We build bottling lines, and customers keep asking who stacks the packs at the end. I want our own palletizing robot: a four-axis arm with its gripper, about 100 a year. It takes shrink packs of fifteen 2.5 litre bottles (330 x 550 x 342 mm, 38.5 kg) off the conveyor, two at a time, and sets them on a pallet a quarter turn away. We need seven trips a minute. Payload is 160 kg, gripper and packs together. The tool axis has to work anywhere from 1.3 to 2.5 m out from the waist, with the pack's bottom between 150 mm and 1.6 m above the floor. Packs should land within 3 mm of where they were sent, and must stay held if the power or the air fails.

It stands in a dry hall with cardboard dust and the odd sticky spill, inside a fence. The foot has to bolt down within a 1.2 m square, and the whole thing with packs must stay under 1.8 t for the floor. Customers swap grippers, so the tool flange follows ISO 9409-1: 160 mm hole circle, 100 mm recess, M12. Use the cabinet we already have: 400 V, three drives of 25 A (60 A peak) and one of 3.5 A. Air is 6 bar.

We're a machine builder with good welders and machinists, and we buy castings from a foundry nearby. Tooling for the whole robot is capped at €60,000, and two fitters have to turn out two robots a week. Aim for a build cost of €45,000 without the cabinet.

## Design

**What the pallet asks of the arm**

Two packs weigh 77 kg, so the gripper may weigh 83 kg. The packs' base hangs 566 mm below the tool flange, and the flange 160 mm below the wrist pivot. The wrist therefore works between 0.88 and 2.33 m above the floor. I put the shoulder at 1.45 m, near the middle of that band, on a 0.8 m pedestal.

Seven trips a minute leave 8.6 s each. I allow 2 s for each quarter turn, 1.4 s for the gripper and about 2 s for lifting and lowering.

**Keeping motors off the arm**

A motor and reducer at the elbow would weigh about 83 kg. Worse, the lower arm would carry the elbow's torque back to the shoulder. Instead, both arm drives sit on the shoulder's axis, one on each cheek. One turns the 1300 mm lower arm. The other turns a 320 mm crank, whose push rod works the tail of the 1425 mm forearm. The shoulder drive then feels the load at 1.3 m, not at the full reach.

The wrist must stay level. A fifth motor would do it, but it adds weight at the far end and needs a drive that the cabinet lacks. Two rods and a bell crank at the elbow form parallelograms that do it passively.

The angle between crank and lower arm is kept within 32° to 148°. That gives 2.95 m of reach at best and 1.16 m at the least favourable inner position.

**Torque without a balancer**

- **Shoulder:** about 280 kg hangs from the elbow, so 280 x 9.81 x 1.3 = 3.6 kN m. The lower arm and push rod bring it to an estimated 4.85 kN m. The reducer is rated at 4.9. Through 192:1 the motor holds 25 N m, against 35 at standstill.
- **Elbow:** 214 kg x 9.81 x 1.425 m gives 3.0 kN m, on the same drive.
- **Waist:** a quarter turn in 2 s needs 1.57 rad/s². With an estimated 1700 kg m² at 2.5 m, that is 2.7 kN m against 3.1 rated.
- **Tool:** 4.9 N m through 81:1 gives 397 N m before losses; I rate it at 320.

A spring or gas balancer would relieve the shoulder, but it adds a bought unit, pivots and fitting time. The cost aim decides for the higher ratio alone. It also decides for one motor type on all three large axes: 35 N m at 25 A, which is what the cabinet's drives give. At 136°/s the arm motors run at about 4350 rpm, under their 4500 limit.

**A waist that cables can pass**

A motor on the waist's axis would block the way for cables. I use a hollow cycloidal reducer, with the motor 150 mm behind the axis. A 32-tooth pinion drives a 118-tooth wheel, 131:1 in all. The pinion is 68 mm across its tips and the deck's hole is 72, so the motor lifts out with the arm in place. The reducer's own bearings carry the turret. The gears' 0.2 mm of backlash is only 0.12 mm at 2.5 m, because it lies ahead of the reducer.

**Links that fold past the hubs**

At its peak the elbow drive gives 12.2 kN m. With the crank 32° from dead centre, the push rod sees 12.2 / (0.32 x sin 32°) = 72 kN. In that position the line between its pins passes 170 mm from the shoulder, and the hubs there have a radius of 170. A straight rod would hit them, so its lower end is a hook. The hook's two 30 mm plates are 69 deep at the neck and 67 off the line. Bending and tension make about 120 MPa, just over half the yield of S235. Fatigue at the rod's welds has still to be worked out.

The lower arm is an iron box, 164 x 148 with walls of about 15. The drive's peak bends it to about 25 MPa, and the push rod's reaction adds 8. Stiffness matters more: taken as a plain 1300 mm beam, it bends about 0.45 mm under the 2.75 kN that hang from the elbow.

The payload hangs 175 mm outside the wrist pivot, about 0.35 kN m with the wrist's weight. For braking I size the levelling rods for 1.1 kN m. The upper rod's lever shrinks to 62 mm at the end of travel, so it carries 18 kN. Each eye has two 6207 bearings, 30.6 kN static together.

The main pivots have paired taper bearings on 50 mm pins, preloaded by a shim and sealed until overhaul. One bar in a polyurethane sleeve stops both arm axes at both ends.

**Holding two packs that are never quite equal**

Suction cups find no flat top to seal on. One long clamp for both packs would let the narrower one slip. So each pack has its own station: a fixed plate, and a plate on two ball guides pulled by a 50 mm cylinder. It pulls 990 N at 6 bar, and rubber pads hold 38.5 kg if friction exceeds 378 / (2 x 990) = 0.19 at rest. With the pads alone, the outward pull of a 2 s quarter turn at 2.5 m would raise that to about 0.23. Six fingers swing under each pack for the journey. They dip 54 mm below the pack's base as they open, so they open just above the layer while the pads hold.

If power fails, the motors' spring brakes close and the double-solenoid valves keep their position. If air fails, a check valve on each cylinder traps what is in it.

**Shapes that 100 a year can pay for**

Die-casting and injection tools would use up the tooling budget. Base, deck, cheeks, lower arm, cranks and wrist are ductile iron from sand moulds, with draft and about 4 mm of stock on milled faces. Welding the arm and cheeks from plate would need less tooling but far more hours. The forearm is cast in aluminium to spare the shoulder; its core leaves through windows that get sheet covers. Pedestal, push rod and levelling rods are simple enough to weld. The two shell halves are thermoformed ABS, with slots and vents routed afterwards. Pins and caps are turned, and gripper plates are laser-cut aluminium.

Motors, reducers, bearings, seals, guides, cylinders, valves and sensors are bought.

**Leads from floor to gripper**

Power, signals and air enter low on the pedestal and rise through the waist's 90 mm sleeve. A rubber bush there carries their weight. A 36 mm conduit follows the levelling rods to a swivelling tee on the wrist. From there a hose and a cable run to the valve box in loops long enough for a full turn of the tool each way.

**Building and servicing**

The pedestal is welded, drilled and anchored. Then come base, waist reducer, wheel, deck and waist motor. Each arm reducer is bolted to its link and cheek as a unit and set on the deck; forearm, push rod, wrist and levelling rods follow. Wrist and gripper are built on the bench, so the two fitters can work side by side. A gauge pin through each axis sets its encoder's zero. The shell comes off in halves, with its side screws reached through the top vents.

**Check against the brief**

- **Payload 160 kg:** not yet shown, with an estimated 81 kg gripper and 77 kg of packs. The shoulder has about 7% in hand within the work zone, but only 1% at full stretch, on estimated masses. The parts must be weighed; if they are heavier, gripper or forearm must be lightened.
- **Work zone:** met. Over the whole height band the tool axis reaches at least 2.80 m out and at most 1.16 m in.
- **Seven trips a minute:** about 7.4 s a trip by estimate; to be tested, with motor heating, once the motors' effective torque over a trip is worked out.
- **Landing within 3 mm:** to be tested.
- **Packs held on failure:** provided for; pad friction and air leakage to be tested. The brakes' torque isn't specified yet; the shoulder's must exceed 25 N m.
- **Foot:** met, 1.0 m square.
- **Mass under 1.8 t:** met by estimate, about 1.6 t with packs.
- **Flange, cabinet and air:** flange and air met: 160 mm circle, 100 mm recess, M12; cylinders sized at 6 bar. The cabinet suits the three large motors, of 25 A (57 A peak). The tool motor's current isn't specified yet and must not exceed 3.5 A.
- **Dust and spills:** not shown. The pivots are sealed, but the shell's vents and the gripper's rails are open. The motors' and valves' protection class must be settled.
- **Two robots a week:** to be tested.
- **€45,000 and €60,000 of tooling:** not costed, which must be done before release. The common motor, the missing balancer, sand castings and formed shell serve them.

One need is missed: halting the arm short of the stops and the 32° and 148° limits. The cabinet's safety board cuts the drives only beyond its limits. Before release, it must be set to act early enough, and be tried with 160 kg on the flange. The braking distance has still to be worked out, from the brakes' torque, the moving masses and the board's delay, and may cost speed near the work zone's inner edge. The model doesn't have this early halt yet.

Weak spots that stay open: at the drives' peak torque the stop bar takes 12.2 / 0.236 = 52 kN. Its single M16 screw at each end must be checked for that, with the buffer still to be tested. The stops won't catch the arm at full speed, so drives and brakes must, through that early halt. With the forearm more than 4° above level, the valve box can touch it in one sector of the tool's turn. The work zone stays below that, but the controller must bar that sector, or the box must move.

design.py (build123d, millimetres) builds the pieces and their assembly, and ends with product, the parts list, where each made piece names the folder of its shop programs. Its other words: bodies: what moves as one, the first standing still; joins: how the copies of a body hold; joints: a tree, each at 0 in the pose drawn; loops: pins that close a linkage; couples: gears, screws, belts and cables; cables: drawn only; order: each copy with the way it comes from, and how far; show: about six seconds of the product at work; stands: false if it is held, hung or bolted down; mounted: what a wall, door or bench holds; yearly: how many are made in a year; spec: the ratings, loads, sizes and flows of such a product; drives: what moves each axis; tools: tool points with their payload; unit: two parts of one bought reducer or screw; tolerances: datums, sizes and fits that matter, by piece. Part 1 of 5:

FILE: design.py
import functools
import math

from build123d import *


# ---------------------------------------------------------------- shop standards
PITCH = {3: 0.5, 4: 0.7, 5: 0.8, 6: 1, 8: 1.25, 10: 1.5, 12: 1.75, 16: 2, 20: 2.5}
CLEAR = {3: 3.4, 4: 4.5, 5: 5.5, 6: 6.6, 8: 9, 10: 11, 12: 13.5, 16: 17.5, 20: 22}
CAP_HEAD = {3: (5.5, 2.5), 4: (7, 3), 5: (8.5, 4), 6: (10, 5), 8: (13, 6), 10: (16, 8), 12: (18, 10), 16: (24, 14), 20: (30, 17)}  # head, key
BUTTON_HEAD = {4: (7.6, 2.2, 2.5), 5: (9.5, 2.75, 3), 6: (10.5, 3.3, 4), 8: (14, 4.4, 5)}  # head, height, key
SINK = 26.9  # head of a countersunk M12
LEAD = 1  # lead-in chamfer of seats and spigots
PLAY, PRESS = 0.03, 0.06  # off the shaft of a sliding fit, onto that of a press fit
RING_PRESS = 0.04  # off the seat of a bearing's outer ring, P7
PILOT_ROOM = 0.1  # in the bores that take the large reducers' cases
SPIGOT_PLAY = 0.12  # off a spigot that has a dowel beside it, so that both go in
NIPPLE_D, PLUG_D, PORT_L, PORT_RING = 6, 8, 12, 8  # grease ways, all with a pitch of 1
ZERO_D, ZERO_DEEP = 8, 15  # H7 holes across each joint: a gauge pin drops through both at the axis's zero
DRAFT = 1.5
STOCK = 4  # on cast faces that are machined
TOOLING = 6.8  # holes by which castings and plates are screwed down for milling, plugged where they show
MIDDLE = [(0, 0)]
BASE = (Align.CENTER, Align.CENTER, Align.MIN)


def polar(r, angle, about=(0, 0)):
    return about[0] + r * math.cos(math.radians(angle)), about[1] + r * math.sin(math.radians(angle))


def circle(d, count, first=0, about=(0, 0)):
    return [polar(d / 2, first + 360 * k / count, about) for k in range(count)]


def corners(dx, dy, about=(0, 0)):
    return [(about[0] + i * dx / 2, about[1] + j * dy / 2) for i, j in ((1, 1), (-1, 1), (-1, -1), (1, -1))]


def both(points):
    """The points and their mirror images across x = 0."""
    return [(s * x, y) for x, y in points for s in (1, -1)]


# ---------------------------------------------------------------- axes; (x, z) in the arm's plane, angles from +x
SHOULDER = (-125, 1450)
ARM, ARM_ANGLE = 1300, 112
FOREARM, FOREARM_ANGLE = 1425, 26.6
CRANK, CRANK_ANGLE = 320, 31
LOW_LEVER, LOW_LEVER_ANGLE = 210, 24
TOP_LEVER, TOP_LEVER_ANGLE = 200, 137
WRIST_REACH, WRIST_DROP = 175, 160
PEDESTAL_TURN, TOOL_TURN = 20, 25
SHOULDER_RANGE, ELBOW_RANGE, ARM_WINDOW = (48, 175), (-25, 102), 32  # angles of the lower arm and the forearm; least angle from crank to lower arm
ELBOW = polar(ARM, ARM_ANGLE, SHOULDER)
WRIST = polar(-FOREARM, FOREARM_ANGLE, ELBOW)
CRANK_PIN, TAIL_PIN = polar(CRANK, CRANK_ANGLE, SHOULDER), polar(CRANK, CRANK_ANGLE, ELBOW)
LOW, TOP = polar(LOW_LEVER, LOW_LEVER_ANGLE), polar(TOP_LEVER, TOP_LEVER_ANGLE)
ANCHOR_PIN, LOW_PIN = polar(LOW_LEVER, LOW_LEVER_ANGLE, SHOULDER), polar(LOW_LEVER, LOW_LEVER_ANGLE, ELBOW)
TOP_PIN, HOOD_PIN = polar(TOP_LEVER, TOP_LEVER_ANGLE, ELBOW), polar(TOP_LEVER, TOP_LEVER_ANGLE, WRIST)

# ---------------------------------------------------------------- pedestal and base
FOOT, FOOT_T, FOOT_R, FOOT_BORE = 1000, 20, 60, 320
ANCHOR_D, ANCHORS = 26, corners(910, 910) + circle(910, 4)  # for M24 floor anchors
FOOT_EARTH, EARTH_THREAD, LUG_T, LOCK_T = (0, 180), 12, 1, 0.7  # earth lugs lie on bare spots
WALL, WALL_T, WALL_R = 830, 6, 24
WALL_H = 760
HATCH, HATCH_T, HATCH_Z, HATCH_WINDOW = (300, 220), 4, 250, (240, 160)
HATCH_HOLES = corners(272, 192)
# bulkhead housings, size 24 B for power and 16 B for signals, so that neither plug enters the other's
POWER_SOCKET, SIGNAL_SOCKET = dict(at=(-30, 40), cut=(112, 36), holes=(130, 32)), dict(at=(-30, -40), cut=(86, 36), holes=(103, 32))
SOCKET_HOLES = [p for s in (POWER_SOCKET, SIGNAL_SOCKET) for p in corners(*s["holes"], s["at"])]
AIR_INLET, AIR_INLET_D = (85, 0), 21  # G1/2
TABLE, TABLE_T, TABLE_R, TABLE_BORE = 850, 20, 40, 500
PAD_D, PAD_T, PAD_BORE = 830, 25, 400
TABLE_Z = FOOT_T + WALL_H
PAD_Z = TABLE_Z + TABLE_T
BASE_Z = PAD_Z + PAD_T
BASE_D, BASE_FLANGE, BASE_H, BASE_CONE = 740, 30, 65, (520, 420)
BASE_SPOT, BASE_SPOT_Z = 40, 27
BASE_RECESS, BASE_RECESS_H, BASE_SINK, BASE_PARTING = 440, 30, 30, 26
BASE_HOLES, BASE_DOWELS, BASE_DOWEL = circle(660, 8, 22.5), circle(660, 2), 16
WAIST_ZERO = [polar(280, 45)]  # in base and deck

# ---------------------------------------------------------------- waist
DRUM_Z = BASE_Z + BASE_H
DRUM_D, DRUM_FLANGE, DRUM_PILOT, DRUM_H = 430, (7, 55), 376, 90  # hollow cycloidal reducer, size 320
DRUM_CARRIER, DRUM_SPIGOT, DRUM_INPUT, DRUM_BORE = 330, 150, 130, 106
DRUM_HOLES, DRUM_CASE_HOLES = circle(260, 12, 15), circle(402, 16)[1:]
WAIST_RATIO, DRUM_DRAIN = 35.61, 16  # the drain lies at the bottom of the grease room
MODULE, WHEEL_TEETH, PINION_TEETH, BACKLASH = 2, 118, 32, 0.1
WHEEL_Z, WHEEL_T, WHEEL_BORE, WHEEL_HOLES = DRUM_Z + 101, 20, 120, circle(145, 6)
PINION_T, PINION_HUB = 24, 56
PINION_Z, PINION_WASHER = WHEEL_Z - 2, (44, 7)
WAIST_MOTOR = (MODULE * (WHEEL_TEETH + PINION_TEETH) / 2, 0)  # behind the shoulder, where it lifts out with the arm in place
DECK_Z, DECK_T, DECK_X, DECK_W, DECK_R = 1050, 27, (-430, 255), 590, 30
DECK_RING, DECK_PILOT_H, DECK_SINK, DECK_PASS = 456, 71, 25, 72
DECK_H = DECK_Z - DRUM_Z - DRUM_FLANGE[1]
DECK_SIDE, DECK_EYES = 291, [(x, s * y) for x, y in ((215, 250), (-390, 120)) for s in (1, -1)]  # its milled long edges; M20 threads for lifting eyes
DECK_NIPPLE, DECK_VENT, DECK_EARTH, DECK_DOWEL_DEEP = (0, 130), (0, -130), (-130, -60), 20
SLEEVE_D, SLEEVE_BORE, SLEEVE_L, SLEEVE_LIP = 100, 90, 174, (112, 6)
SLEEVE_TIP = (94, 9)  # lead-in for the lip seal, as DIN 3760
BUSH_D, BUSH_T, BUSH_Z = SLEEVE_BORE + 1, 20, DECK_Z - 35
# where each cable passes the bush: x, y, diameter
WAYS = dict(power=[(-8, 29, 14), (-8, -29, 14), (-30, 0, 14)], encoder=[(12, 34, 7), (12, -34, 7), (-26, 20, 7)], conduit=[(22, 0, 36)], earth=[(-26, -20, 5)])
BOARD, BOARD_T, BOARD_AT, STANDOFF_H = (90, 60), 1.6, (-280, 0), 12
BOARD_HOLES, BOARD_PLUGS = corners(82, 52), [(-21, -22), (-7, -22), (7, -22), (21, -22)]
CELL_AT, CELL_PEGS = (-26, 14), [(2.75, 6), (49.25, -6)]  # AA holder

# ---------------------------------------------------------------- servo motors, of the short kind that the shell has room for, and arm reducers
LARGE = dict(side=180, flange=20, pilot=114.3, spigot=5, pcd=200, screw=12, shaft=35, out=55, key=(10, 8, 40), stator=135, brake=180, long=220, cap=110, plug=22, draw=12, ring=122, ring_at=0)
SMALL = dict(side=100, flange=12, pilot=95, spigot=10, pcd=115, screw=6, shaft=24, out=45, key=(8, 7, 28), stator=105, brake=140, long=178, cap=76, plug=14, draw=8, ring=90, ring_at=5)
SHAFT_STEP = (7, 1)  # the shaft's shoulder: this much thicker, and this far beyond the pilot
PINION_H = DECK_Z - LARGE["spigot"] - SHAFT_STEP[1] - PINION_Z
CORD, GROOVE = 3, (4, 2.4)  # O-rings and their grooves
ARM_RATIO, TOOL_RATIO, DRAW_GRIP = 191.75, 81, 15  # the arm reducers' cases turn, which takes one off their ratio
GEAR_D, GEAR_PILOT, GEAR_CARRIER, GEAR_INPUT = 325, 284, 250, 56  # cycloidal reducer, size 500
GEAR_FLANGE, GEAR_INNER = (60, 92), 39  # distances from the arm's plane, as all that follow
CASE_HOLES, CARRIER_HOLES = circle(304, 16, 11.25), circle(210, 12)
HUB_D, HUB_BACK, HUB_FLOOR, HUB_OPENING = 340, 3, 36, 180
HUB_TOOLING, HUB_PARTING = circle(224, 4, 45), 20
ARM_ZERO, CRANK_ZERO, CHEEK_ZERO = [[polar(152, a)] for a in (180, 90, 270)]  # in line with the lower arm upright and the crank level

# ---------------------------------------------------------------- cheeks; origin on the shoulder's axis
CHEEK_PLATE, CHEEK_BOSS, CHEEK_FACES = (182, 220), 270, (176, 212)
CHEEK_RECESS, CHEEK_BLEND = 262, 8  # the motor stands in a recess of the plate
CHEEK_TOP, CHEEK_LONG, CHEEK_FOOT, CHEEK_TOE = 155, 580, 30, 285
CHEEK_DROP = SHOULDER[1] - DECK_Z
CHEEK_RIBS, CHEEK_RIB, CHEEK_RIB_TOP = (-163, 163), 34, (20, -110)  # they flank the motor, and run out on a slope from their crest to the plate
CHEEK_WINDOWS, CHEEK_WINDOW = both([(90, -265)]), 90
CHEEK_SCREWS, CHEEK_DOWELS, CHEEK_LINE, CHEEK_DOWEL = (-230, -70, 70, 230), (-268, 268), 250, 12
CHEEK_FLAT, CHEEK_FLAT_FLOOR = 44, 230  # seats of the foot's screws
CHEEK_LUG, CHEEK_SINK, CARRIER_SINK = 80, 50, (26, 195)
STOP_R, STOP_ANGLE = 236, 204  # one buffered bar stops the lower arm and the crank at both ends of their ranges
STOP_AT = polar(STOP_R, STOP_ANGLE)
CHEEK_NIPPLE, CHEEK_DRAIN = circle(224, 2, 75)
CHEEK_TOOLING = both([(205, -25), (110, -165), (215, -290)])
STAY_AT, STAY_ACROSS, STAY_L, STAY_THREAD, STAY_STUD, STAY_FOOT = (215, 35), 19, 202, 22, 12, (30, 15, 20)  # it backs the shell's side
NEAR_CHEEK = dict(stop=STOP_AT, anchors=[LOW], stay=STAY_AT, corners=[(*STOP_AT, 50), (*LOW, 50)])
FAR_CHEEK = dict(stop=(-STOP_AT[0], STOP_AT[1]), anchors=[], stay=(-STAY_AT[0], STAY_AT[1]), corners=[(-LOW[0], LOW[1], 50), (-STOP_AT[0], STOP_AT[1], 50)])
STOP_D, STOP_THREAD, BUFFER_D, BUFFER_L = 50, 30, 70, 300  # the buffer is polyurethane of 95 Shore A
STOP_ROOM = 1.5  # left to the buffer at the end of a range
STOP_FACE, STOP_TIP, STOP_ROOT = BUFFER_D / 2 + STOP_ROOM, 10, 15  # a lug's or dog's face from the bar's axis, and the radii at its tip and root
STOP_RING_T, DOG_REACH, DOG_RELIEF = 58, 250, 16  # the ring lies on the flange of the crank's reducer; its dogs are relieved to pass the lower arm
DOG_ANGLES = [angle - FOREARM_ANGLE + CRANK_ANGLE - STOP_ANGLE for angle in ELBOW_RANGE]  # where the ring has the bar at the ends of the range

# ---------------------------------------------------------------- pivots, packed with grease and sealed until overhaul
PIN_D, PIN_HEAD, PIN_THREAD = 50, 62, 30
SHIM = 1  # chosen at assembly: with the cap tight on the pin's end it sets the taper bearings' preload
END_GAP = 2  # the link pins end short, so that their screws clamp the inner rings
PIN_PROUD = 1.5  # a fork's pin is located by its far cap alone; the near cap stands clear of the fork, whatever its width
KEEPER_HOLES, KEEPER_THREAD = circle(84, 3), 18
CUP_D, CUP_W, CONE_W, TAPER_T, CUP_SHOULDER = 90, 17, 20, 21.75, 78  # taper roller bearing 30210
CUP_SEAT, SEAL_W, SEAL_ROOM = CUP_D - RING_PRESS, 10, 11
CAP_T, CAP_D, ELBOW_CAP_D = 10, 104, 124
EYE_R, EYE_HALF, FORK_GAP, FORK_HALF = 60, 38, 40, 70  # tail, crank and wrist
CRANK_EYE_R = 54  # it clears the waist motor with the buffer pressed in
ARM_GAP, ARM_HALF, FOREARM_HALF = 63, 102, 60  # elbow
BELL_FACES, BELL_PLATE, SLEEVE_BRIM = (105, 185), 153, (80, 2)
LINK_D, LINK_BEARING, LINK_W, LINK_COLLAR, LINK_SHOULDER = 35, 72, 17, 45, 64  # ball bearing 6207, in pairs for 18 kN in a rod near dead centre
LINK_SEAT = LINK_BEARING - RING_PRESS
ROD_PLANE, ROD_EYE_W, LINK_FACE, LINK_HEAD, LINK_WASHER = 130, 40, 155, 4, 9
ROD_IN, ROD_OUT = ROD_PLANE - ROD_EYE_W / 2, ROD_PLANE + ROD_EYE_W / 2

# ---------------------------------------------------------------- links; x along the link, z toward the near side, the crank's toward the far side
# lower arm: x, half width, half depth, corner radius
ARM_ROWS = [(182, 105, 78, 16), (345, 105, 78, 16), (388, 82, 74, 12), (878, 82, 74, 12), (892, 105, 78, 16), (1390, 105, 78, 16)]
# its core: x, from z, to z, half depth
ARM_CORE = [(196, -85, -15, 42), (250, -88, 88, 62), (330, -88, 88, 62), (385, -66, 66, 59), (885, -66, 66, 59), (930, -80, 80, 60), (960, -80, 80, 58), (995, -40, 40, 36)]
ARM_CROTCH = (1045, 1060, 995)  # at the front, the middle and the back
ARM_NECK = [(0, 0, HUB_D / 2), (196, -66, 8), (196, 66, 8)]  # the hub runs into the arm on its tangents
ARM_END_DRAFT, ARM_THROAT = 3, 16  # the draft of the arm's lower end, and the fillet between that end and the hub's back
LUG_REACH, LUG_FACE = 235, polar(STOP_R, STOP_ANGLE - SHOULDER_RANGE[0])[1] - STOP_FACE  # a lug on the hub meets the stop bar when the arm leans back
ARM_LUG = [(0, 0, HUB_D / 2), (-170, LUG_FACE + STOP_ROOT, -STOP_ROOT), (-LUG_REACH, LUG_FACE - STOP_TIP, STOP_TIP), (-LUG_REACH - 2, 0, STOP_TIP)]
ARM_SPOT, ARM_TOOLING, ARM_TOOLING_D = 134, [(1020, 22), (1020, 56)], 8.5
TAIL = polar(CRANK, CRANK_ANGLE - FOREARM_ANGLE)
# forearm: the circles that its side outline runs round, x, y, radius (hollow if negative)
FOREARM_SIDE = [(-FOREARM, 0, 57), (-95, -157, -100), (0, 0, 68), (125, -150, -100), (*TAIL, EYE_R), (-70, -2, 202), (-1130, -96, 200)]
FOREARM_WAISTS = (-1235, -1185, 68, 102)  # it is full width between the middle two
FOREARM_WALL, FOREARM_EDGE, FOREARM_BOSS = 12, 8, 116
FOREARM_WINDOWS, FOREARM_WINDOW, FOREARM_VENT = [(-1060, 30), (-760, 45), (-460, 60)], (130, 52), ((190, 45), 44)  # core prints
FOREARM_TOOLING = [(-1300, 45), (-1160, 70), (-110, 160), (200, 80)]
STOPPER_L, STOPPER_OVER = 6, 0.5  # flush plugs in the tooling holes
COVER, COVER_T, COVER_HOLES = (176, 96), 2.5, corners(120, 72)
CRANK_SIDE = [(0, 0, HUB_D / 2), (208, -74, -50), (CRANK, 0, CRANK_EYE_R)]  # its hollow clears the lower arm's corner
CRANK_RAMP, CRANK_RAMP_R = (242, 300), 30  # foot and crest of the ramp by which the web's back takes in the eye's full width, and its radii
CRANK_TOOLING = [(225, 30), (225, 65)]
BELL_HUB, BELL_SIDE = 114, [(0, 0, 66), (*LOW, 54), (*TOP, 54)]
BELL_WINDOW, LINK_SPOT, BELL_PARTING, BELL_TOOLING = ((-50, 102), (70, 90), 36), 52, 183, [(100, 30), (-78, 45), (-40, 148), (80, 132)]
PUSH_TUBE, PUSH_AHEAD, PUSH_SPAN, PUSH_RELIEF = (120, 140, 10, 15), 25, (465, 1020), 24
PUSH_FORK = [(0, 0, EYE_R), (PUSH_SPAN[1] - ARM + 10, 60, 10), (PUSH_SPAN[1] - ARM + 10, -68, 10)]
PUSH_HOOK = [(0, 0, CRANK_EYE_R), (300, 98, 200), (420, 98, 200), (536, -68, 10), (536, 50, 10), (455, 45, 15), (286, 143, -176), (105, 30, 30)]  # lower end
HOOK_TOOLING = [(75, 25), (75, -35), (260, -66)]
ROD_TUBE, ROD_EYE_R, ROD_TANG, ROD_HOOK_L = (40, 4), 46, 110, 400
ROD_EYE = [(0, 0, ROD_EYE_R), (62, -54, -30), (ROD_TANG - 2, -22, 2), (ROD_TANG - 2, 22, 2), (62, 54, -30)]
ROD_HOOK = [(0, 0, ROD_EYE_R), (184, 102, 196), (372, -64, -40), (ROD_HOOK_L - 2, -22, 2), (ROD_HOOK_L - 2, 22, 2), (322, 9, 15), (184, 102, -149)]
CONDUIT, LOW_CONDUIT, TOP_CONDUIT = 36, (-32, 24), (40, 0)  # its place beside each rod: y, z
LOW_CLAMPS, TOP_CLAMPS, BAND_T = (560, 1155), (-240, -640, -1130), 0.7
TIE_AT, TIE_SPAN, TIE_CONDUIT, TIE = 345, (-35, 24), (-46, 36), (5, 1.2)  # on the lower rod's hook: place, the hook's edges, the conduit, section

# ---------------------------------------------------------------- wrist; origin on its pivot
TOOL_AXIS = (-WRIST_REACH, 0)
HOUSING_R, HOUSING_H, BAND_R, BAND_H, EAR_R, EAR_HALF, EAR_ROOT = 97, 84, 108, 20, 62, 74, -68
EAR_SIDE = [(0, 0, EAR_R), (-58, 88, 7), (-71, 3, -4), (-95, -6, 4), (-95, 12 - HOUSING_H, 10)]
HOUSING_RIBS = [polar(90, a, TOOL_AXIS) for a in (-150, 150)]
BAND = [(*TOOL_AXIS, BAND_R), (-85, -88, 12), (-85, 88, 12)]
HOOD_HOLES = [polar(99, a, TOOL_AXIS) for a in (108, 150, 210, 252)] + [(-85, -88), (-85, 88)]
HOOD_DOWELS, HOOD_DOWEL = [polar(99, a, TOOL_AXIS) for a in (129, 231)], 8
HOUSING_PORT, HOUSING_PORT_FACE, HOUSING_PORT_SPOT = (-145, -30), 89, 14  # in the far side
TOOL_ZERO, TOOL_DRAIN = polar(89, 15), -91
HOOD_OUT = [(*TOOL_AXIS, 90), (-165, -70, 26), (-135, -70, 26), (-83, -62, 10), (-83, 62, 10)]
HOOD_IN = [(-200, -8, 48), (-40, -46, 10), (-40, 46, 10), (-185, 6, 64)]
HOOD_TOP = [(-300, 106), (-240, 106), (-214, 160), (-180, 162), (-156, 178), (-126, 174), (-106, 146), (-50, 80)]
HOOD_FLANGE, HOOD_FACE, HOOD_SPOT = 10, 90, 58
HOOD_SCREW_SPOT, HOOD_SCREW_SEAT, HOOD_THREAD = 16, 8.5, 14  # spot faces under the flange's screws, and the depth of their threads
HOOD_BORE, HOOD_SEAT, HOOD_LOCK = 40, 30, (TOP[0], -75)  # the stud is pressed right through the wall and locked by a set screw
HOOD_NOTCH, HOOD_NOTCH_Z = (56, 70, 8, (-WRIST_REACH, 85)), 56  # room for the motor's plug and a hand
TEE_AT, TEE_FACE, TEE_SPOT, TEE_THREAD, TEE_POST, TEE_L, TEE_LEAN = (-122, 73), 80, 34, 25, 105, 50, 35  # it anchors the conduit
HOOD_SOCKET_Z, HOOD_SOCKET_X, HOOD_SOCKET_SPOT = 38, -261, 30
TOOL_GEAR_D, TOOL_GEAR_PILOT, TOOL_GEAR_CARRIER, TOOL_GEAR_INPUT = 159, 130, 112, 40  # cycloidal reducer, size 42
TOOL_GEAR_Z = (-103, -98, -78, -62, -42)  # output face, case's end, flange's two faces, case's top
HOUSING_RECESS, HOUSING_FLOOR = 163, -37
TOOL_CASE_HOLES, TOOL_CARRIER_HOLES, TOOL_SPIGOT = circle(145, 12, 15), circle(76, 6, 30), 50
CARRIER_DOWEL, CARRIER_DOWEL_D = circle(76, 1), 8
# tool flange as ISO 9409-1-160-11-M12: recess 100 H7, dowel 12 H7; the gripper takes six of the threads
FLANGE_D, FLANGE_T, FLANGE_NECK, FLANGE_RECESS, FLANGE_RECESS_H, FLANGE_SINK = 200, 20, 140, 100, 8, (18, 32)
FLANGE_H = WRIST_DROP + TOOL_GEAR_Z[0]
FLANGE_PLACES, FLANGE_DOWEL_D = circle(160, 12), 12
FLANGE_DOWEL, FLANGE_THREADS, FLANGE_HOLES = FLANGE_PLACES[:1], FLANGE_PLACES[1:], FLANGE_PLACES[1::2]

# ---------------------------------------------------------------- shell; side outlines (x, z) from the chin over the back to the skirt
SHELL_WALL, SHELL_HEM, SHELL_SEAM = 4, 940, 0.5
SHELL_RIM = [(-400, 870), (-452, 990), (-512, 1100), (-552, 1205), (-534, 1305), (-472, 1450), (-362, 1603), (-143, 1784), (22, 1867), (202, 1927), (345, 1956),
             (398, 1960), (414, 1930), (380, 1782), (348, 1590), (348, 1429), (402, 1300), (426, 1195), (395, 1095), (332, 970), (230, 865), (-100, 830)]
SHELL_PANEL = [(-385, 930), (-425, 1000), (-432, 1090), (-412, 1195), (-384, 1290), (-325, 1415), (-230, 1543), (-70, 1668), (60, 1713), (190, 1742), (280, 1756),
               (318, 1756), (336, 1735), (332, 1670), (320, 1570), (320, 1429), (368, 1298), (390, 1197), (364, 1105), (305, 995), (215, 915), (-100, 890)]
SHELL_CHIN, SHELL_CROWN, SHELL_DOME = (180, 130, 70, 18), (-70, 1410), 380
# rows across the robot: distance from the middle, rim grown by, share of the chin, share of the way from rim to panel, size about the crown
SHELL_ROWS = [(-10, 20, 1, 0, 1), (60, 16, 0.95, 0, 1), (140, 11, 0.62, 0, 1), (200, 8, 0.26, 0, 1), (285, 3, 0.08, 0, 1), (330, 0, 0, 0, 1), (351, -3, 0, 0, 1), (362, -11, 0, 0.08, 1),
              (368, -15, 0, 0.24, 1), (384, -11, 0, 0.49, 1), (401, -2, 0, 0.88, 1), (407, 0, 0, 1, 0.97), (416, 0, 0, 1, 0.78), (440, 0, 0, 1, 0.45), (448, 0, 0, 1, 0.25), (449, 0, 0, 1, 0.12)]
TUCK, TUCK_ANGLE = 315, 35  # the skirt leans in to this half width at the hem
TUCK_BEVELS = [((-445, -372, 1023), (-0.55, -0.65, -0.53)), ((343, -391, 1053), (0.48, -0.61, -0.6))]  # its two corners: a point, the normal
TUCK_CORNERS, TUCK_CORNER_R, TUCK_CREASE, TUCK_CREASE_R = [(-436, -335, 970), (315, -350, 990)], 30, (-100, -423, 1094), 12
NOSE, NOSE_ANGLE = -568, 3  # flat at the front seam
SLOT_HALF, SLOT_NOTCH, SLOT_FRONT, SLOT_STEP, SLOT_R = 190, 157, 1305, 1457, 11
SLOT_BACK = 1290
VENTS, VENT_L, VENT_H, VENT_LEAN, VENT_R = [(-80, z) for z in (1044, 1008, 972)], 220, 18, 20, 4.5
SEAM_SCREWS, SEAM_LINE, STRIP_Z, STRIP_W, STRIP_T = (980, 1235), 12, (960, 1250), 25, 4
BRACKET_X, BRACKET_W, BRACKET_T, BRACKET_LEG, BRACKET_RISE, BRACKET_NOTCH = VENTS[0][0], 500, 3, 40, 34, (250, 12)
BRACKET_SCREWS, BRACKET_PINS, BRACKET_PIN, BRACKET_LINE = (-85, 0, 85), (-220, 220), 8, DECK_Z - 8  # the screws are driven through the top vent

# ---------------------------------------------------------------- gripper; origin on the flange's face, x the way that it clamps
ADAPTER_T, ADAPTER_SPIGOT = 20, 6
ADAPTER_DOWELS, ADAPTER_DOWEL_D, ADAPTER_SCREWS = FLANGE_PLACES[2::6], 10, FLANGE_PLACES[4::6]
DOUBLER, DOUBLER_T, DOUBLER_BORE = (190, 240), 10, 90  # it takes the screws' load to the beam's sides
BEAM_L, BEAM_W, BEAM_BRIM, BEAM_T, BEAM_R = 880, 210, 280, 4, 4
STATIONS = (-275, 275)
FRAME_X, FRAME_W, FRAME_T, FRAME_TOP, FRAME_R = (-295, 250), 350, 20, -92, 12
FRAME_Z = FRAME_TOP - FRAME_T
FRAME_WINDOWS, FRAME_WINDOW_W = [(-265, -160), (-85, 85)], 200
BEAM_HOLES = corners(248, 236)
RAIL_GAUGE, RAIL_L, RAIL_X, RAIL_PITCH, RAIL_H = 290, 280, -115, 60, 40  # profile rail 25
RAIL_TALL, RAIL_GRIP = 22, 13
RAIL_ROW = [RAIL_PITCH * (k - 2) for k in range(5)]
RAIL_HOLES = [(RAIL_X + x, s * RAIL_GAUGE / 2) for s in (1, -1) for x in RAIL_ROW]
CARRIAGE_HOLES = (50, 35)
JAW_X, FIXED_X, PLATE_T, RUBBER_T = -121, 217, 10, 4  # inner faces of the plates
PLATE_W, PLATE_TOP, PLATE_BOTTOM, PLATE_CUT = 500, -135, -485, (80, 50)
RUBBER = (480, 170, -395)  # width, height, middle
GUSSET, GUSSET_W, GUSSET_MID, GUSSET_SINK = (100, 80, 16), 54, 55, 18  # along the rail, down the plate, toes
GUSSET_TOP = FRAME_Z - RAIL_H
GUSSET_SCREWS = (18, 62)  # below its top
GUSSET_HOLES = [(s * RAIL_GAUGE / 2, GUSSET_TOP - down) for s in (1, -1) for down in GUSSET_SCREWS]
SPACER = (70, GUSSET_W)
SPACER_HOLES = [p for s in (1, -1) for p in corners(*CARRIAGE_HOLES, (FIXED_X - GUSSET_MID, s * RAIL_GAUGE / 2))]
RAM_Z, RAM_BODY, RAM_STROKE, RAM_NOSE, RAM_COLLAR = -172, 266, 160, 37, 40  # ISO 15552, 50 x 160
RAM_SQUARE, RAM_PORTS = 46.5, (16.5, RAM_BODY - 16.5)
RAM_HOLES = corners(RAM_SQUARE, RAM_SQUARE, (0, RAM_Z))
RAM_OUT = FIXED_X - RAM_BODY - RAM_NOSE - JAW_X
ROD_PLATE, ROD_PLATE_HOLES = (170, 64), both([(55, RAM_Z + 8)])
COUPLING, COUPLING_ROOM, COUPLING_HOLES = (76, 40, 12), 30, both([(28, RAM_Z)])
RAM_SWITCHES, RAM_SLOT = (88, 213), (18, 5, 5)  # shut on a pack, and open; place, width and depth of their slot
HINGE, HINGES, HINGE_LEAF = (-490, 17), (-160, 160), 5  # its axis: height, distance from the plate's inner face
HINGE_HOLES = {way: [(x + s * 11, HINGE[0] + way * 24) for x in HINGES for s in (1, -1)] for way in (1, -1)}
BAR_L, BAR_TOP, BAR_H = 425, -495, 45
FINGERS, FINGER_D, FINGER_DROP, FINGER_R, FINGER_L = [76 * (k - 2.5) for k in range(6)], 10, 31, 15, 85
LEVER_EYE, LEVER_R, LEVER_ROOT, LEVER_T, LEVER_PIN = (-527, 48), 12, 26, 10, 10  # the stroke swings the fingers 113 degrees, to above the pack's base
LIFT_STROKE, LIFT_BODY, LIFT_NOSE, CLEVIS_L, LIFT_PIN = 80, 156, 28, 40, 8  # round cylinder 32 x 80
LIFT_D, LIFT_PORT_FACE, LIFT_SWITCHES = 34, 20, (44, 44 + LIFT_STROKE)
G18, G14, CHECK_H = (9.7, 0.907), (13.2, 1.337), 32  # pipe threads G1/8 and G1/4: diameter, pitch
LIFT_PORTS, LIFT_THREAD, LIFT_NUT = (20.5, LIFT_BODY - 8.5), 22, 5
LIFT_PIVOT = LEVER_EYE[0] + CLEVIS_L + LIFT_NUT + LIFT_STROKE + LIFT_NOSE + LIFT_BODY
MOUNT, MOUNT_EARS, MOUNT_HOLES = (72, 20, 10), (43, 17), both([(29, LIFT_PIVOT)])
SENSORS, SENSOR_Z, SENSOR_WINDOW = (-165, 165, 60), -412, (10, 20)
SENSOR_HOLES = [(x + s * 11, SENSOR_Z) for x in SENSORS for s in (1, -1)]
BOX, BOX_AT, BOX_WALL = (200, 136, 60), (70, -312), 3
BOX_FEET, BOX_POSTS = (170, 106), corners(BOX[0] - 12, BOX[1] - 12)
BOX_GLANDS, BOX_OUTLETS, OUTLET_Z = [(25, 36), (-15, 30)], (65, 42), 13  # cable and hose in the inner long side; outlets: x in that side, y in the short one
FIELD, FIELD_AT, REGULATOR_H, PRESSURE_AT = (38, 94, 32), 76, 40, (32, -28, 22)  # inside the box
FIELD_HOLES = [(FIELD_AT, y) for y in (-15, 30)]
COCK_AT, COCK_BODY, COCK_NECK, COCK_NUT, COCK_HANDLE = (-70, 45), 30, 16, 4, (50, 12, 22)  # a hand valve in the lid dumps the gripper's air
BOX_HOLES = [(BOX_AT[0] + x, BOX_AT[1] + y) for x, y in corners(*BOX_FEET) + FIELD_HOLES]
CLINCH_HOLE = 5.4
STAND_X, STAND_W, STAND_T, STAND_TOP = (-80, -45, 215, 248), 136, 3, 2
STAND_HOLES = [(x, BOX_AT[1] + s * 45) for x in (-66, 234) for s in (1, -1)]
VALVES = [(-70, 330), (-70, -165)]
VALVE_HOLES = [(x, y + s * 30) for x, y in VALVES for s in (1, -1)]
BOTTLE_D, BOTTLE_H, PACK = 110, 342, (3, 5)


# ================================================================ features
def disc(d, z0, z1, at=MIDDLE, mode=Mode.ADD):
    with Locations(*[(x, y, min(z0, z1)) for x, y in at]):
        Cylinder(d / 2, abs(z1 - z0), align=BASE, mode=mode)


def hole(d, z0, z1, at=MIDDLE):
    disc(d, z0, z1, at, Mode.SUBTRACT)


def block(x0, x1, y0, y1, z0, z1, mode=Mode.ADD):
    with Locations(((x0 + x1) / 2, (y0 + y1) / 2, (z0 + z1) / 2)):
        Box(abs(x1 - x0), abs(y1 - y0), abs(z1 - z0), mode=mode)


def turned(*profile):
    """The solid that a profile of (radius, z) makes about z."""
    with BuildPart() as body:
        with BuildSketch(Plane.XZ):
            Polygon(*profile, align=None)
        revolve(axis=Axis.Z)
    return body.part


def sink(profile, at=MIDDLE):
    tool = turned(*profile)
    with Locations(*at):
        add(tool, mode=Mode.SUBTRACT)


def seat(d, face, floor, at=MIDDLE, lead=LEAD):
    """A bore from a face to a floor, with its lead-in."""
    way = math.copysign(lead, floor - face)
    sink([(0, face - way), (d / 2 + 2 * lead, face - way), (d / 2, face + way), (d / 2, floor), (0, floor)], at)


def tapped(d, face, to, at=MIDDLE):
    """A blind thread; its core hole goes two pitches further."""
    core, past = (d - PITCH[d]) / 2, to + math.copysign(2 * PITCH[d], to - face)
    sink([(0, face), (d / 2, face), (d / 2, to), (core, to), (core, past), (0, past)], at)


def port(d, face, to, at):
    """A grease way with a thread at its mouth."""
    hole(d - 1, face, to, [at])
    hole(d, face, face + math.copysign(PORT_L, to - face), [at])


def hexagon(across, z0, z1, mode=Mode.ADD):
    with BuildSketch() as six:
        RegularPolygon(across / 2, 6, major_radius=False)
    add(slab(six.face(), z0, z1), mode=mode)


def belt(circles):
    """The face whose edge runs anticlockwise round circles (x, y, radius); a negative radius makes a hollow."""
    runs = []
    for (x0, y0, r0), (x1, y1, r1) in zip(circles, circles[1:] + circles[:1]):
        out = math.degrees(math.atan2(y1 - y0, x1 - x0) - math.acos((r0 - r1) / math.hypot(x1 - x0, y1 - y0)))
        runs.append((polar(r0, out, (x0, y0)), polar(r1, out, (x1, y1)), out))
    edges = []
    for (x, y, r), (_, start, before), (end, following, after) in zip(circles, runs[-1:] + runs, runs):
        turn = (after - before) % 360 if r > 0 else -((before - after) % 360)
        edges += [Edge.make_three_point_arc(start, polar(r, before + turn / 2, (x, y)), end), Edge.make_line(end, following)]
    return Face(Wire(edges))


def rounded(points, radius):
    """A polygon whose corners all have one radius."""
    with BuildSketch() as outline:
        Polygon(*points, align=None)
        fillet(outline.vertices(), radius)
    face = outline.face()
    return face if face.normal_at().Z > 0 else -face


def panel(width, height, radius, about=(0, 0)):
    return rounded(corners(width, height, about), radius)


def slab(outline, z0, z1):
    return Solid.extrude(outline.moved(Pos(0, 0, z0)), (0, 0, z1 - z0))


def drafted(outline, low, high, parting, edge=0, draft=DRAFT):
    """A cast body with this outline at the parting; it narrows toward both faces, whose edges may be rounded."""
    halves = []
    for to in (low, high):
        if to != parting:
            half = Solid.extrude_taper(outline, (0, 0, abs(to - parting)), draft)
            if edge:
                half = half.fillet(edge, half.faces().sort_by(Axis.Z)[-1].edges())
            halves.append((half if to > parting else half.mirror(Plane.XY)).moved(Pos(0, 0, parting)))
    return halves[0].fuse(*halves[1:]) if halves[1:] else halves[0]


def cast_bore(d, low, high, parting, at=MIDDLE):
    """A hole in sand, d across at the parting and wider toward both faces."""
    sink([(0, low), (d / 2 + lean(parting - low), low), *[(d / 2, parting)] * (low < parting < high), (d / 2 + lean(high - parting), high), (0, high)], at)


def blend(body, radius, *near):
    """Rounds the inside corners that run through these points."""
    fillet([min(body.edges(), key=lambda edge: edge.distance_to(point)) for point in near], radius)


def round_face(d, at=(0, 0)):
    return Face(Wire.make_circle(d / 2)).moved(Pos(*at))


def lean(height, draft=DRAFT):
    return height * math.tan(math.radians(draft))


def tube_profile(bore, d, z0, z1, lead=LEAD / 2):
    return [(bore / 2, z0 + lead), (bore / 2 + lead, z0), (d / 2 - lead, z0), (d / 2, z0 + lead), (d / 2, z1 - lead), (d / 2 - lead, z1), (bore / 2 + lead, z1), (bore / 2, z1 - lead)]


def bent(path, thickness, radius, width):
    """A strip along a path in XY that lies on the path's left, with this inner radius at its bends; it is width long about z = 0."""
    ways = [(Vector(b) - Vector(a)).normalized() for a, b in zip(path, path[1:])]
    lefts = [Vector(-w.Y, w.X) for w in ways]
    mitres = [lefts[0], *((a + b) / (1 + a.dot(b)) for a, b in zip(lefts, lefts[1:])), lefts[-1]]
    right, left = [Vector(p) for p in path], [Vector(p) + m * thickness for p, m in zip(path, mitres)]
    with BuildPart() as strip:
        with BuildSketch() as section:
            Polygon(*right, *left[::-1], align=None)
            for k in range(1, len(path) - 1):
                inner, outer = (left, right) if ways[k - 1].cross(ways[k]).Z > 0 else (right, left)
                for corner, r in ((inner[k], radius), (outer[k], radius + thickness)):
                    fillet(section.vertices().sort_by_distance(corner)[0], r)
        extrude(amount=width / 2, both=True)
    return strip.part


def gear_face(teeth):
    """An involute spur gear with a tooth on +x."""
    pitch = MODULE * teeth / 2
    base, root, tip = pitch * math.cos(math.radians(20)), pitch - 1.25 * MODULE, pitch + MODULE
    involute = lambda r: math.tan(a := math.acos(min(base / r, 1))) - a
    half = lambda r: math.degrees((math.pi * MODULE / 2 - BACKLASH) / (2 * pitch) + involute(pitch) - involute(r))
    edges = []
    for k in range(teeth):
        mid, following = 360 * k / teeth, 360 * (k + 1) / teeth
        rise, fall = [[polar(r, mid + side * half(r)) for r in (root, pitch, tip)] for side in (-1, 1)]
        edges += [Edge.make_three_point_arc(*rise), Edge.make_line(rise[2], fall[2]), Edge.make_three_point_arc(*fall[::-1]), Edge.make_line(fall[0], polar(root, following - half(root)))]
    return Face(Wire(edges))


def bearing_seats(low, high, at=MIDDLE):
    """Seats for two taper roller bearings and their seals, between these faces."""
    hole(CUP_SHOULDER, low - STOCK, high + STOCK, at)
    seat(CUP_SEAT, low, low + SEAL_ROOM + TAPER_T, at)
    seat(CUP_SEAT, high, high - SEAL_ROOM - TAPER_T, at)


def hub_seat(zero):
    """The face, pilot and threads that take an arm reducer's case."""
    hole(HUB_D + 8, GEAR_FLANGE[0], GEAR_FLANGE[0] + 4 * STOCK)
    seat(GEAR_PILOT + PILOT_ROOM, GEAR_FLANGE[0], HUB_FLOOR)
    tapped(12, GEAR_FLANGE[0], GEAR_FLANGE[0] - 28, CASE_HOLES)
    hole(TOOLING, 0, GEAR_FLANGE[0], HUB_TOOLING)
    hole(ZERO_D, GEAR_FLANGE[0], GEAR_FLANGE[0] - ZERO_DEEP, zero)


def hub_room(prints=0):
    """The cast hollow of a hub; its narrowest place is half way up the floor."""
    floor, top, low, r = HUB_FLOOR - 6, GEAR_FLANGE[0] + 3 * STOCK + prints, -1 - prints, GEAR_PILOT / 2 - STOCK
    with BuildPart() as room:
        add(drafted(round_face(2 * (r + lean(prints))), floor, top, top, 3))
        add(turned((0, low), (HUB_OPENING / 2 + lean(HUB_PARTING - low), low), (HUB_OPENING / 2, HUB_PARTING), (HUB_OPENING / 2 + 1, floor + 1), (0, floor + 1)))
    return room.part


# ================================================================ pedestal and base
def make_pedestal_foot():
    with BuildPart() as foot:
        add(slab(panel(FOOT, FOOT, FOOT_R), 0, FOOT_T))
        hole(FOOT_BORE, 0, FOOT_T)
        hole(ANCHOR_D, 0, FOOT_T, ANCHORS)
        tapped(6, FOOT_T, FOOT_T - EARTH_THREAD, [FOOT_EARTH])
    return foot.part


WALL_PATH = [(WALL / 2, 0), (WALL / 2, WALL / 2), (-WALL / 2, WALL / 2), (-WALL / 2, 0)]
HATCH_PLANE = Plane((0, WALL / 2, HATCH_Z - WALL_H / 2), (-1, 0, 0), (0, 1, 0))


def make_pedestal_wall():
    with BuildPart() as wall:
        add(bent(WALL_PATH, WALL_T, WALL_R, WALL_H))
        add(HATCH_PLANE * slab(panel(*HATCH_WINDOW, 15), -WALL_T, 0), mode=Mode.SUBTRACT)
        with Locations(HATCH_PLANE):
            hole(6, -WALL_T, 0, HATCH_HOLES)
    return wall.part


def make_pedestal_top():
    with BuildPart() as top:
        add(slab(panel(TABLE, TABLE, TABLE_R), 0, TABLE_T))
        hole(TABLE_BORE, 0, TABLE_T)
    return top.part


def make_pedestal_pad():
    with BuildPart() as pad:  # the base is shimmed level on it
        disc(PAD_D, 0, PAD_T)
        hole(PAD_BORE, 0, PAD_T)
        hole(20, 0, PAD_T, BASE_HOLES)
        hole(BASE_DOWEL, 0, PAD_T, BASE_DOWELS)
    return pad.part


def make_hatch():
    with BuildPart() as hatch:
        add(slab(panel(*HATCH, 12), 0, HATCH_T))
        hole(CLEAR[6], 0, HATCH_T, HATCH_HOLES)
    return hatch.part


def make_connector_plate():
    with BuildPart() as plate:
        add(make_hatch())
        add([slab(panel(*s["cut"], 2, s["at"]), 0, HATCH_T) for s in (POWER_SOCKET, SIGNAL_SOCKET)], mode=Mode.SUBTRACT)
        hole(4, 0, HATCH_T, SOCKET_HOLES)
        hole(AIR_INLET_D + 0.5, 0, HATCH_T, [AIR_INLET])
    return plate.part


def base_casting():
    top, recess = BASE_H + STOCK, BASE_RECESS / 2
    with BuildPart() as base:
        with BuildSketch(Plane.XZ) as section:
            Polygon((BASE_D / 2 - 1, -STOCK), (BASE_D / 2, BASE_PARTING), (BASE_D / 2 - 0.5, BASE_FLANGE), (BASE_CONE[0] / 2, BASE_FLANGE), (BASE_CONE[1] / 2, BASE_H), (BASE_CONE[1] / 2 - 1, top),
                    (DRUM_SPIGOT / 2 - STOCK + 1, top), (DRUM_SPIGOT / 2 - STOCK, BASE_PARTING), (recess - 1, BASE_PARTING), (recess, -STOCK), align=None)
            fillet([section.vertices().sort_by_distance(corner)[0] for corner in ((recess - 1, BASE_PARTING), (BASE_CONE[0] / 2, BASE_FLANGE))], 8)
        revolve(axis=Axis.Z)
    return base.part


def make_base():
    with BuildPart() as base:
        add(base_casting())
        hole(BASE_D + 10, -STOCK, 0)
        hole(BASE_D, BASE_H, BASE_H + STOCK)
        hole(BASE_SINK, 0, BASE_RECESS_H, DRUM_HOLES)
        seat(DRUM_SPIGOT, BASE_H, 0)
        hole(CLEAR[16], 0, BASE_H, DRUM_HOLES)
        hole(BASE_SPOT, BASE_SPOT_Z, BASE_FLANGE + 1, BASE_HOLES)
        hole(CLEAR[20], 0, BASE_FLANGE, BASE_HOLES)
        hole(BASE_DOWEL, 0, BASE_FLANGE, BASE_DOWELS)
        hole(ZERO_D, BASE_FLANGE - ZERO_DEEP, BASE_FLANGE, WAIST_ZERO)
    return base.part


# ================================================================ turret
DECK_MOTOR_HOLES = circle(LARGE["pcd"], 4, 45, WAIST_MOTOR)
DECK_CHEEK_HOLES, DECK_DOWELS = [[(SHOULDER[0] + x, s * CHEEK_LINE) for s in (-1, 1) for x in row] for row in (CHEEK_SCREWS, CHEEK_DOWELS)]
DECK_BRACKET_HOLES, DECK_PINS = [[(BRACKET_X + x, BRACKET_LINE - DECK_Z) for x in row] for row in (BRACKET_SCREWS, BRACKET_PINS)]
DECK_EDGE_THREAD, DOWEL_DEEP = 15, 11
DECK_BOARD_HOLES = [(BOARD_AT[0] + x, BOARD_AT[1] + y) for x, y in BOARD_HOLES]


def deck_casting():
    """Origin in its top face."""
    room = DRUM_PILOT / 2 - STOCK
    with BuildPart() as deck:
        add(drafted(panel(DECK_X[1] - DECK_X[0], DECK_W, DECK_R, (sum(DECK_X) / 2, 0)), -DECK_T, STOCK, STOCK))
        add(drafted(round_face(DECK_RING + 6), -DECK_H - STOCK, STOCK, STOCK))
        add(drafted(round_face(2 * room), -DECK_H - STOCK, -DECK_T, -DECK_H - STOCK, 5), mode=Mode.SUBTRACT)
        blend(deck, 5, (-DECK_RING / 2, 0, -DECK_T))
        cast_bore(SLEEVE_D - 2 * STOCK, -DECK_T - 1, STOCK, STOCK)
    return deck.part


def make_deck():
    with BuildPart() as deck:
        add(deck_casting())
        hole(2 * DECK_W, 0, STOCK)
        hole(DECK_W, -DECK_H, -DECK_H - STOCK)
        seat(DRUM_PILOT + PILOT_ROOM, -DECK_H, DECK_PILOT_H - DECK_H)
        seat(SLEEVE_D, 0, -DECK_T - 1)
        seat(LARGE["pilot"], 0, -LARGE["spigot"] - 2, [WAIST_MOTOR])
        hole(DECK_PASS, 0, -DECK_T - 8, [WAIST_MOTOR])
        hole(CLEAR[12], 0, -DECK_H, DRUM_CASE_HOLES)
        hole(20, 0, -DECK_SINK, DRUM_CASE_HOLES)
        tapped(12, 0, -18, DECK_MOTOR_HOLES)
        hole(16, 0, -DECK_H, DECK_CHEEK_HOLES)
        hole(CHEEK_DOWEL, 0, -DECK_DOWEL_DEEP - 1, DECK_DOWELS)
        hole(20, 0, -DECK_T, DECK_EYES)
        hole(ZERO_D, 0, -DECK_T, WAIST_ZERO)
        for side in (1, -1):
            block(*DECK_X, side * DECK_SIDE, side * DECK_W, -DECK_T, 0, Mode.SUBTRACT)
            with Locations(Plane.XZ):
                tapped(6, side * DECK_SIDE, side * (DECK_SIDE - DECK_EDGE_THREAD), DECK_BRACKET_HOLES)
                hole(BRACKET_PIN, side * DECK_SIDE, side * (DECK_SIDE - DOWEL_DEEP), DECK_PINS)
        port(NIPPLE_D, 0, -DECK_T, DECK_NIPPLE)
        port(PLUG_D, 0, -DECK_T, DECK_VENT)
        tapped(6, 0, -EARTH_THREAD, [DECK_EARTH])
        tapped(3, 0, -8, DECK_BOARD_HOLES)
    return deck.part


def make_waist_wheel():
    with BuildPart() as wheel:
        add(slab(gear_face(WHEEL_TEETH), 0, WHEEL_T))
        seat(WHEEL_BORE, 0, WHEEL_T)
        hole(CLEAR[8], 0, WHEEL_T, WHEEL_HOLES)
    return wheel.part


def keyway_top(motor):
    return motor["shaft"] / 2 + 3.3  # DIN 6885


def make_waist_pinion():
    with BuildPart() as pinion:
        add(slab(gear_face(PINION_TEETH), 0, PINION_T))
        disc(PINION_HUB, PINION_T, PINION_H)
        seat(LARGE["shaft"], PINION_H, 0)
        block(0, keyway_top(LARGE), -LARGE["key"][0] / 2, LARGE["key"][0] / 2, 0, PINION_H, Mode.SUBTRACT)
    return pinion.part


SLEEVE_PROFILE = [(SLEEVE_BORE / 2, 2 - SLEEVE_L), (SLEEVE_BORE / 2 + 1, -SLEEVE_L), (SLEEVE_TIP[0] / 2, -SLEEVE_L), (SLEEVE_D / 2, SLEEVE_TIP[1] - SLEEVE_L), (SLEEVE_D / 2, -DECK_T - 3),
                  ((SLEEVE_D + PRESS) / 2, -DECK_T), ((SLEEVE_D + PRESS) / 2, 0), (SLEEVE_LIP[0] / 2, 0),
                  (SLEEVE_LIP[0] / 2, SLEEVE_LIP[1]), (SLEEVE_BORE / 2 + 3, SLEEVE_LIP[1]), (SLEEVE_BORE / 2, SLEEVE_LIP[1] - 3)]


def make_cable_sleeve():
    return turned(*SLEEVE_PROFILE)


def make_harness_bush():
    """It carries the cables' weight and makes them turn with the deck."""
    with BuildPart() as bush:  # a knife cut from the rim lets each cable in
        disc(BUSH_D, 0, BUSH_T)
        for x, y, d in sum(WAYS.values(), []):
            hole(d, 0, BUSH_T, [(x, y)])
    return bush.part


CHEEK_MOTOR_HOLES = circle(LARGE["pcd"], 4, 45)
CHEEK_PARTING = sum(CHEEK_PLATE) / 2

def cheek_casting(hand):
    sole, toe = -CHEEK_DROP - STOCK, CHEEK_LONG / 2
    side = [(0, 0, CHEEK_TOP), hand["corners"][0], (10 - toe, sole + 10, 10), (toe - 10, sole + 10, 10), hand["corners"][1]]
    with BuildPart() as cheek:
        add(drafted(belt(side), *CHEEK_PLATE, CHEEK_PARTING, 3))
        add(drafted(round_face(CHEEK_BOSS), CHEEK_FACES[0] - STOCK, CHEEK_PARTING, CHEEK_PARTING))
        add([drafted(round_face(CHEEK_LUG, at), LINK_FACE - STOCK, CHEEK_PARTING, CHEEK_PARTING) for at in hand["anchors"] + [hand["stop"]]])
        blend(cheek, 5, (0, CHEEK_BOSS / 2, CHEEK_PLATE[0]))
        blend(cheek, 3, *((x, y + CHEEK_LUG / 2, CHEEK_PLATE[0]) for x, y in hand["anchors"] + [hand["stop"]]))
        foot = CHEEK_FOOT + 2 * STOCK + 2
        add(drafted(panel(CHEEK_LONG + 2, foot, 10, (0, sole - 1 + foot / 2)), CHEEK_PARTING, CHEEK_TOE, CHEEK_PARTING))
        for x in CHEEK_RIBS:
            loft([panel(CHEEK_RIB - 2 * lean(z), top - sole - 20, 6, (x, (top + sole + 20) / 2)).moved(Pos(0, 0, CHEEK_PARTING + z)) for z, top in zip((0, CHEEK_TOE - CHEEK_PARTING - 4), CHEEK_RIB_TOP)], ruled=True)
        heel, flanks = sole + foot - 1, [x - math.copysign(CHEEK_RIB / 2, x) for x in CHEEK_RIBS]
        blend(cheek, CHEEK_BLEND, (0, heel, CHEEK_PLATE[1]), *((x, y, z) for x in flanks for y, z in ((heel + 100, CHEEK_PLATE[1]), (heel - 1, CHEEK_LINE))))
        cast_bore(CHEEK_WINDOW, *CHEEK_PLATE, CHEEK_PARTING, CHEEK_WINDOWS)
        cast_bore(LARGE["pilot"] - 2 * STOCK, CHEEK_FACES[0] - STOCK, CHEEK_PLATE[1], CHEEK_PARTING)
    return cheek.part


def cheek_plate(hand):
    (inner, outer), high, lugs = CHEEK_FACES, CHEEK_PLATE[1], hand["anchors"] + [hand["stop"]]
    with BuildPart() as cheek:
        add(cheek_casting(hand))
        hole(CHEEK_BOSS + 4, inner - STOCK, inner)
        hole(CHEEK_RECESS, outer, high)
        hole(CHEEK_LUG + 4, LINK_FACE - STOCK, LINK_FACE, lugs)
        block(-CHEEK_LONG, CHEEK_LONG, -CHEEK_DROP, -CHEEK_DROP - 20, inner, CHEEK_TOE, Mode.SUBTRACT)
        seat(LARGE["pilot"], outer, CHEEK_PARTING)
        seat(LARGE["pilot"], inner, CHEEK_PARTING)
        hole(CLEAR[16], inner, outer, CARRIER_HOLES)
        hole(CARRIER_SINK[0], CARRIER_SINK[1], outer, CARRIER_HOLES)
        tapped(12, outer, outer - 20, CHEEK_MOTOR_HOLES)
        port(NIPPLE_D, outer, inner, CHEEK_NIPPLE)
        port(PLUG_D, outer, inner, CHEEK_DRAIN)
        hole(PORT_RING + 2 * CORD, inner, inner + GROOVE[1], [CHEEK_NIPPLE, CHEEK_DRAIN])
        tapped(8, high, high - STAY_STUD - 2, [hand["stay"]])
        hole(TOOLING, inner, high, CHEEK_TOOLING)
        hole(ZERO_D, inner, high, CHEEK_ZERO)
        for at in hand["anchors"]:
            seat(LINK_D, LINK_FACE, outer, [at])
        hole(CLEAR[16], LINK_FACE, outer, [hand["stop"]])
        hole(CHEEK_SINK, BELL_FACES[1], high, lugs)
        add([slab(panel(CHEEK_FLAT, 24, 11, (x, CHEEK_FOOT + 12 - CHEEK_DROP)), CHEEK_FLAT_FLOOR, CHEEK_TOE) for x in CHEEK_SCREWS], mode=Mode.SUBTRACT)
        with Locations(Plane.XZ.offset(CHEEK_DROP)):
            hole(CLEAR[16], 0, -CHEEK_FOOT - 8, [(x, CHEEK_LINE) for x in CHEEK_SCREWS])
            hole(CHEEK_DOWEL, 0, -CHEEK_FOOT - 8, [(x, CHEEK_LINE) for x in CHEEK_DOWELS])
    return cheek.part


def make_near_cheek():
    return cheek_plate(NEAR_CHEEK)


def make_far_cheek():
    return cheek_plate(FAR_CHEEK)


STOP_PROFILE = [(0, -LINK_FACE), (STOP_D / 2 - LEAD, -LINK_FACE), (STOP_D / 2, LEAD - LINK_FACE), (STOP_D / 2, LINK_FACE - LEAD), (STOP_D / 2 - LEAD, LINK_FACE), (0, LINK_FACE)]


def make_stop_bar():
    with BuildPart() as bar:
        add(turned(*STOP_PROFILE))
        tapped(16, LINK_FACE, LINK_FACE - STOP_THREAD)
        tapped(16, -LINK_FACE, STOP_THREAD - LINK_FACE)
    return bar.part


def make_stop_buffer():
    with BuildPart() as buffer:
        disc(BUFFER_D, -BUFFER_L / 2, BUFFER_L / 2)
        hole(STOP_D, -BUFFER_L / 2, BUFFER_L / 2)
    return buffer.part


def ring_outline():
    """Two dogs, whose faces look toward each other."""
    dog = [(185, STOP_FACE - STOP_ROOT, -STOP_ROOT), (DOG_REACH, STOP_FACE + STOP_TIP, STOP_TIP)]
    up, down = [[(*polar(side * y, angle + 90, polar(x, angle)), r) for x, y, r in dog[::side]] for angle, side in zip(DOG_ANGLES, (-1, 1))]
    return belt([(0, 0, HUB_D / 2), *down, (0, 0, HUB_D / 2), *up])


def make_stop_ring():
    with BuildPart() as ring:
        add(slab(ring_outline(), 0, STOP_RING_T))
        sink([(HUB_D / 2 + 1, 0), (CRANK, 0), (CRANK, DOG_RELIEF), (HUB_D / 2 + 1, DOG_RELIEF)])
        seat(GEAR_PILOT + PILOT_ROOM, 0, STOP_RING_T)
        hole(CLEAR[12], 0, STOP_RING_T, CASE_HOLES)
        hole(CLEAR[ZERO_D], 0, STOP_RING_T, CRANK_ZERO)
    return ring.part
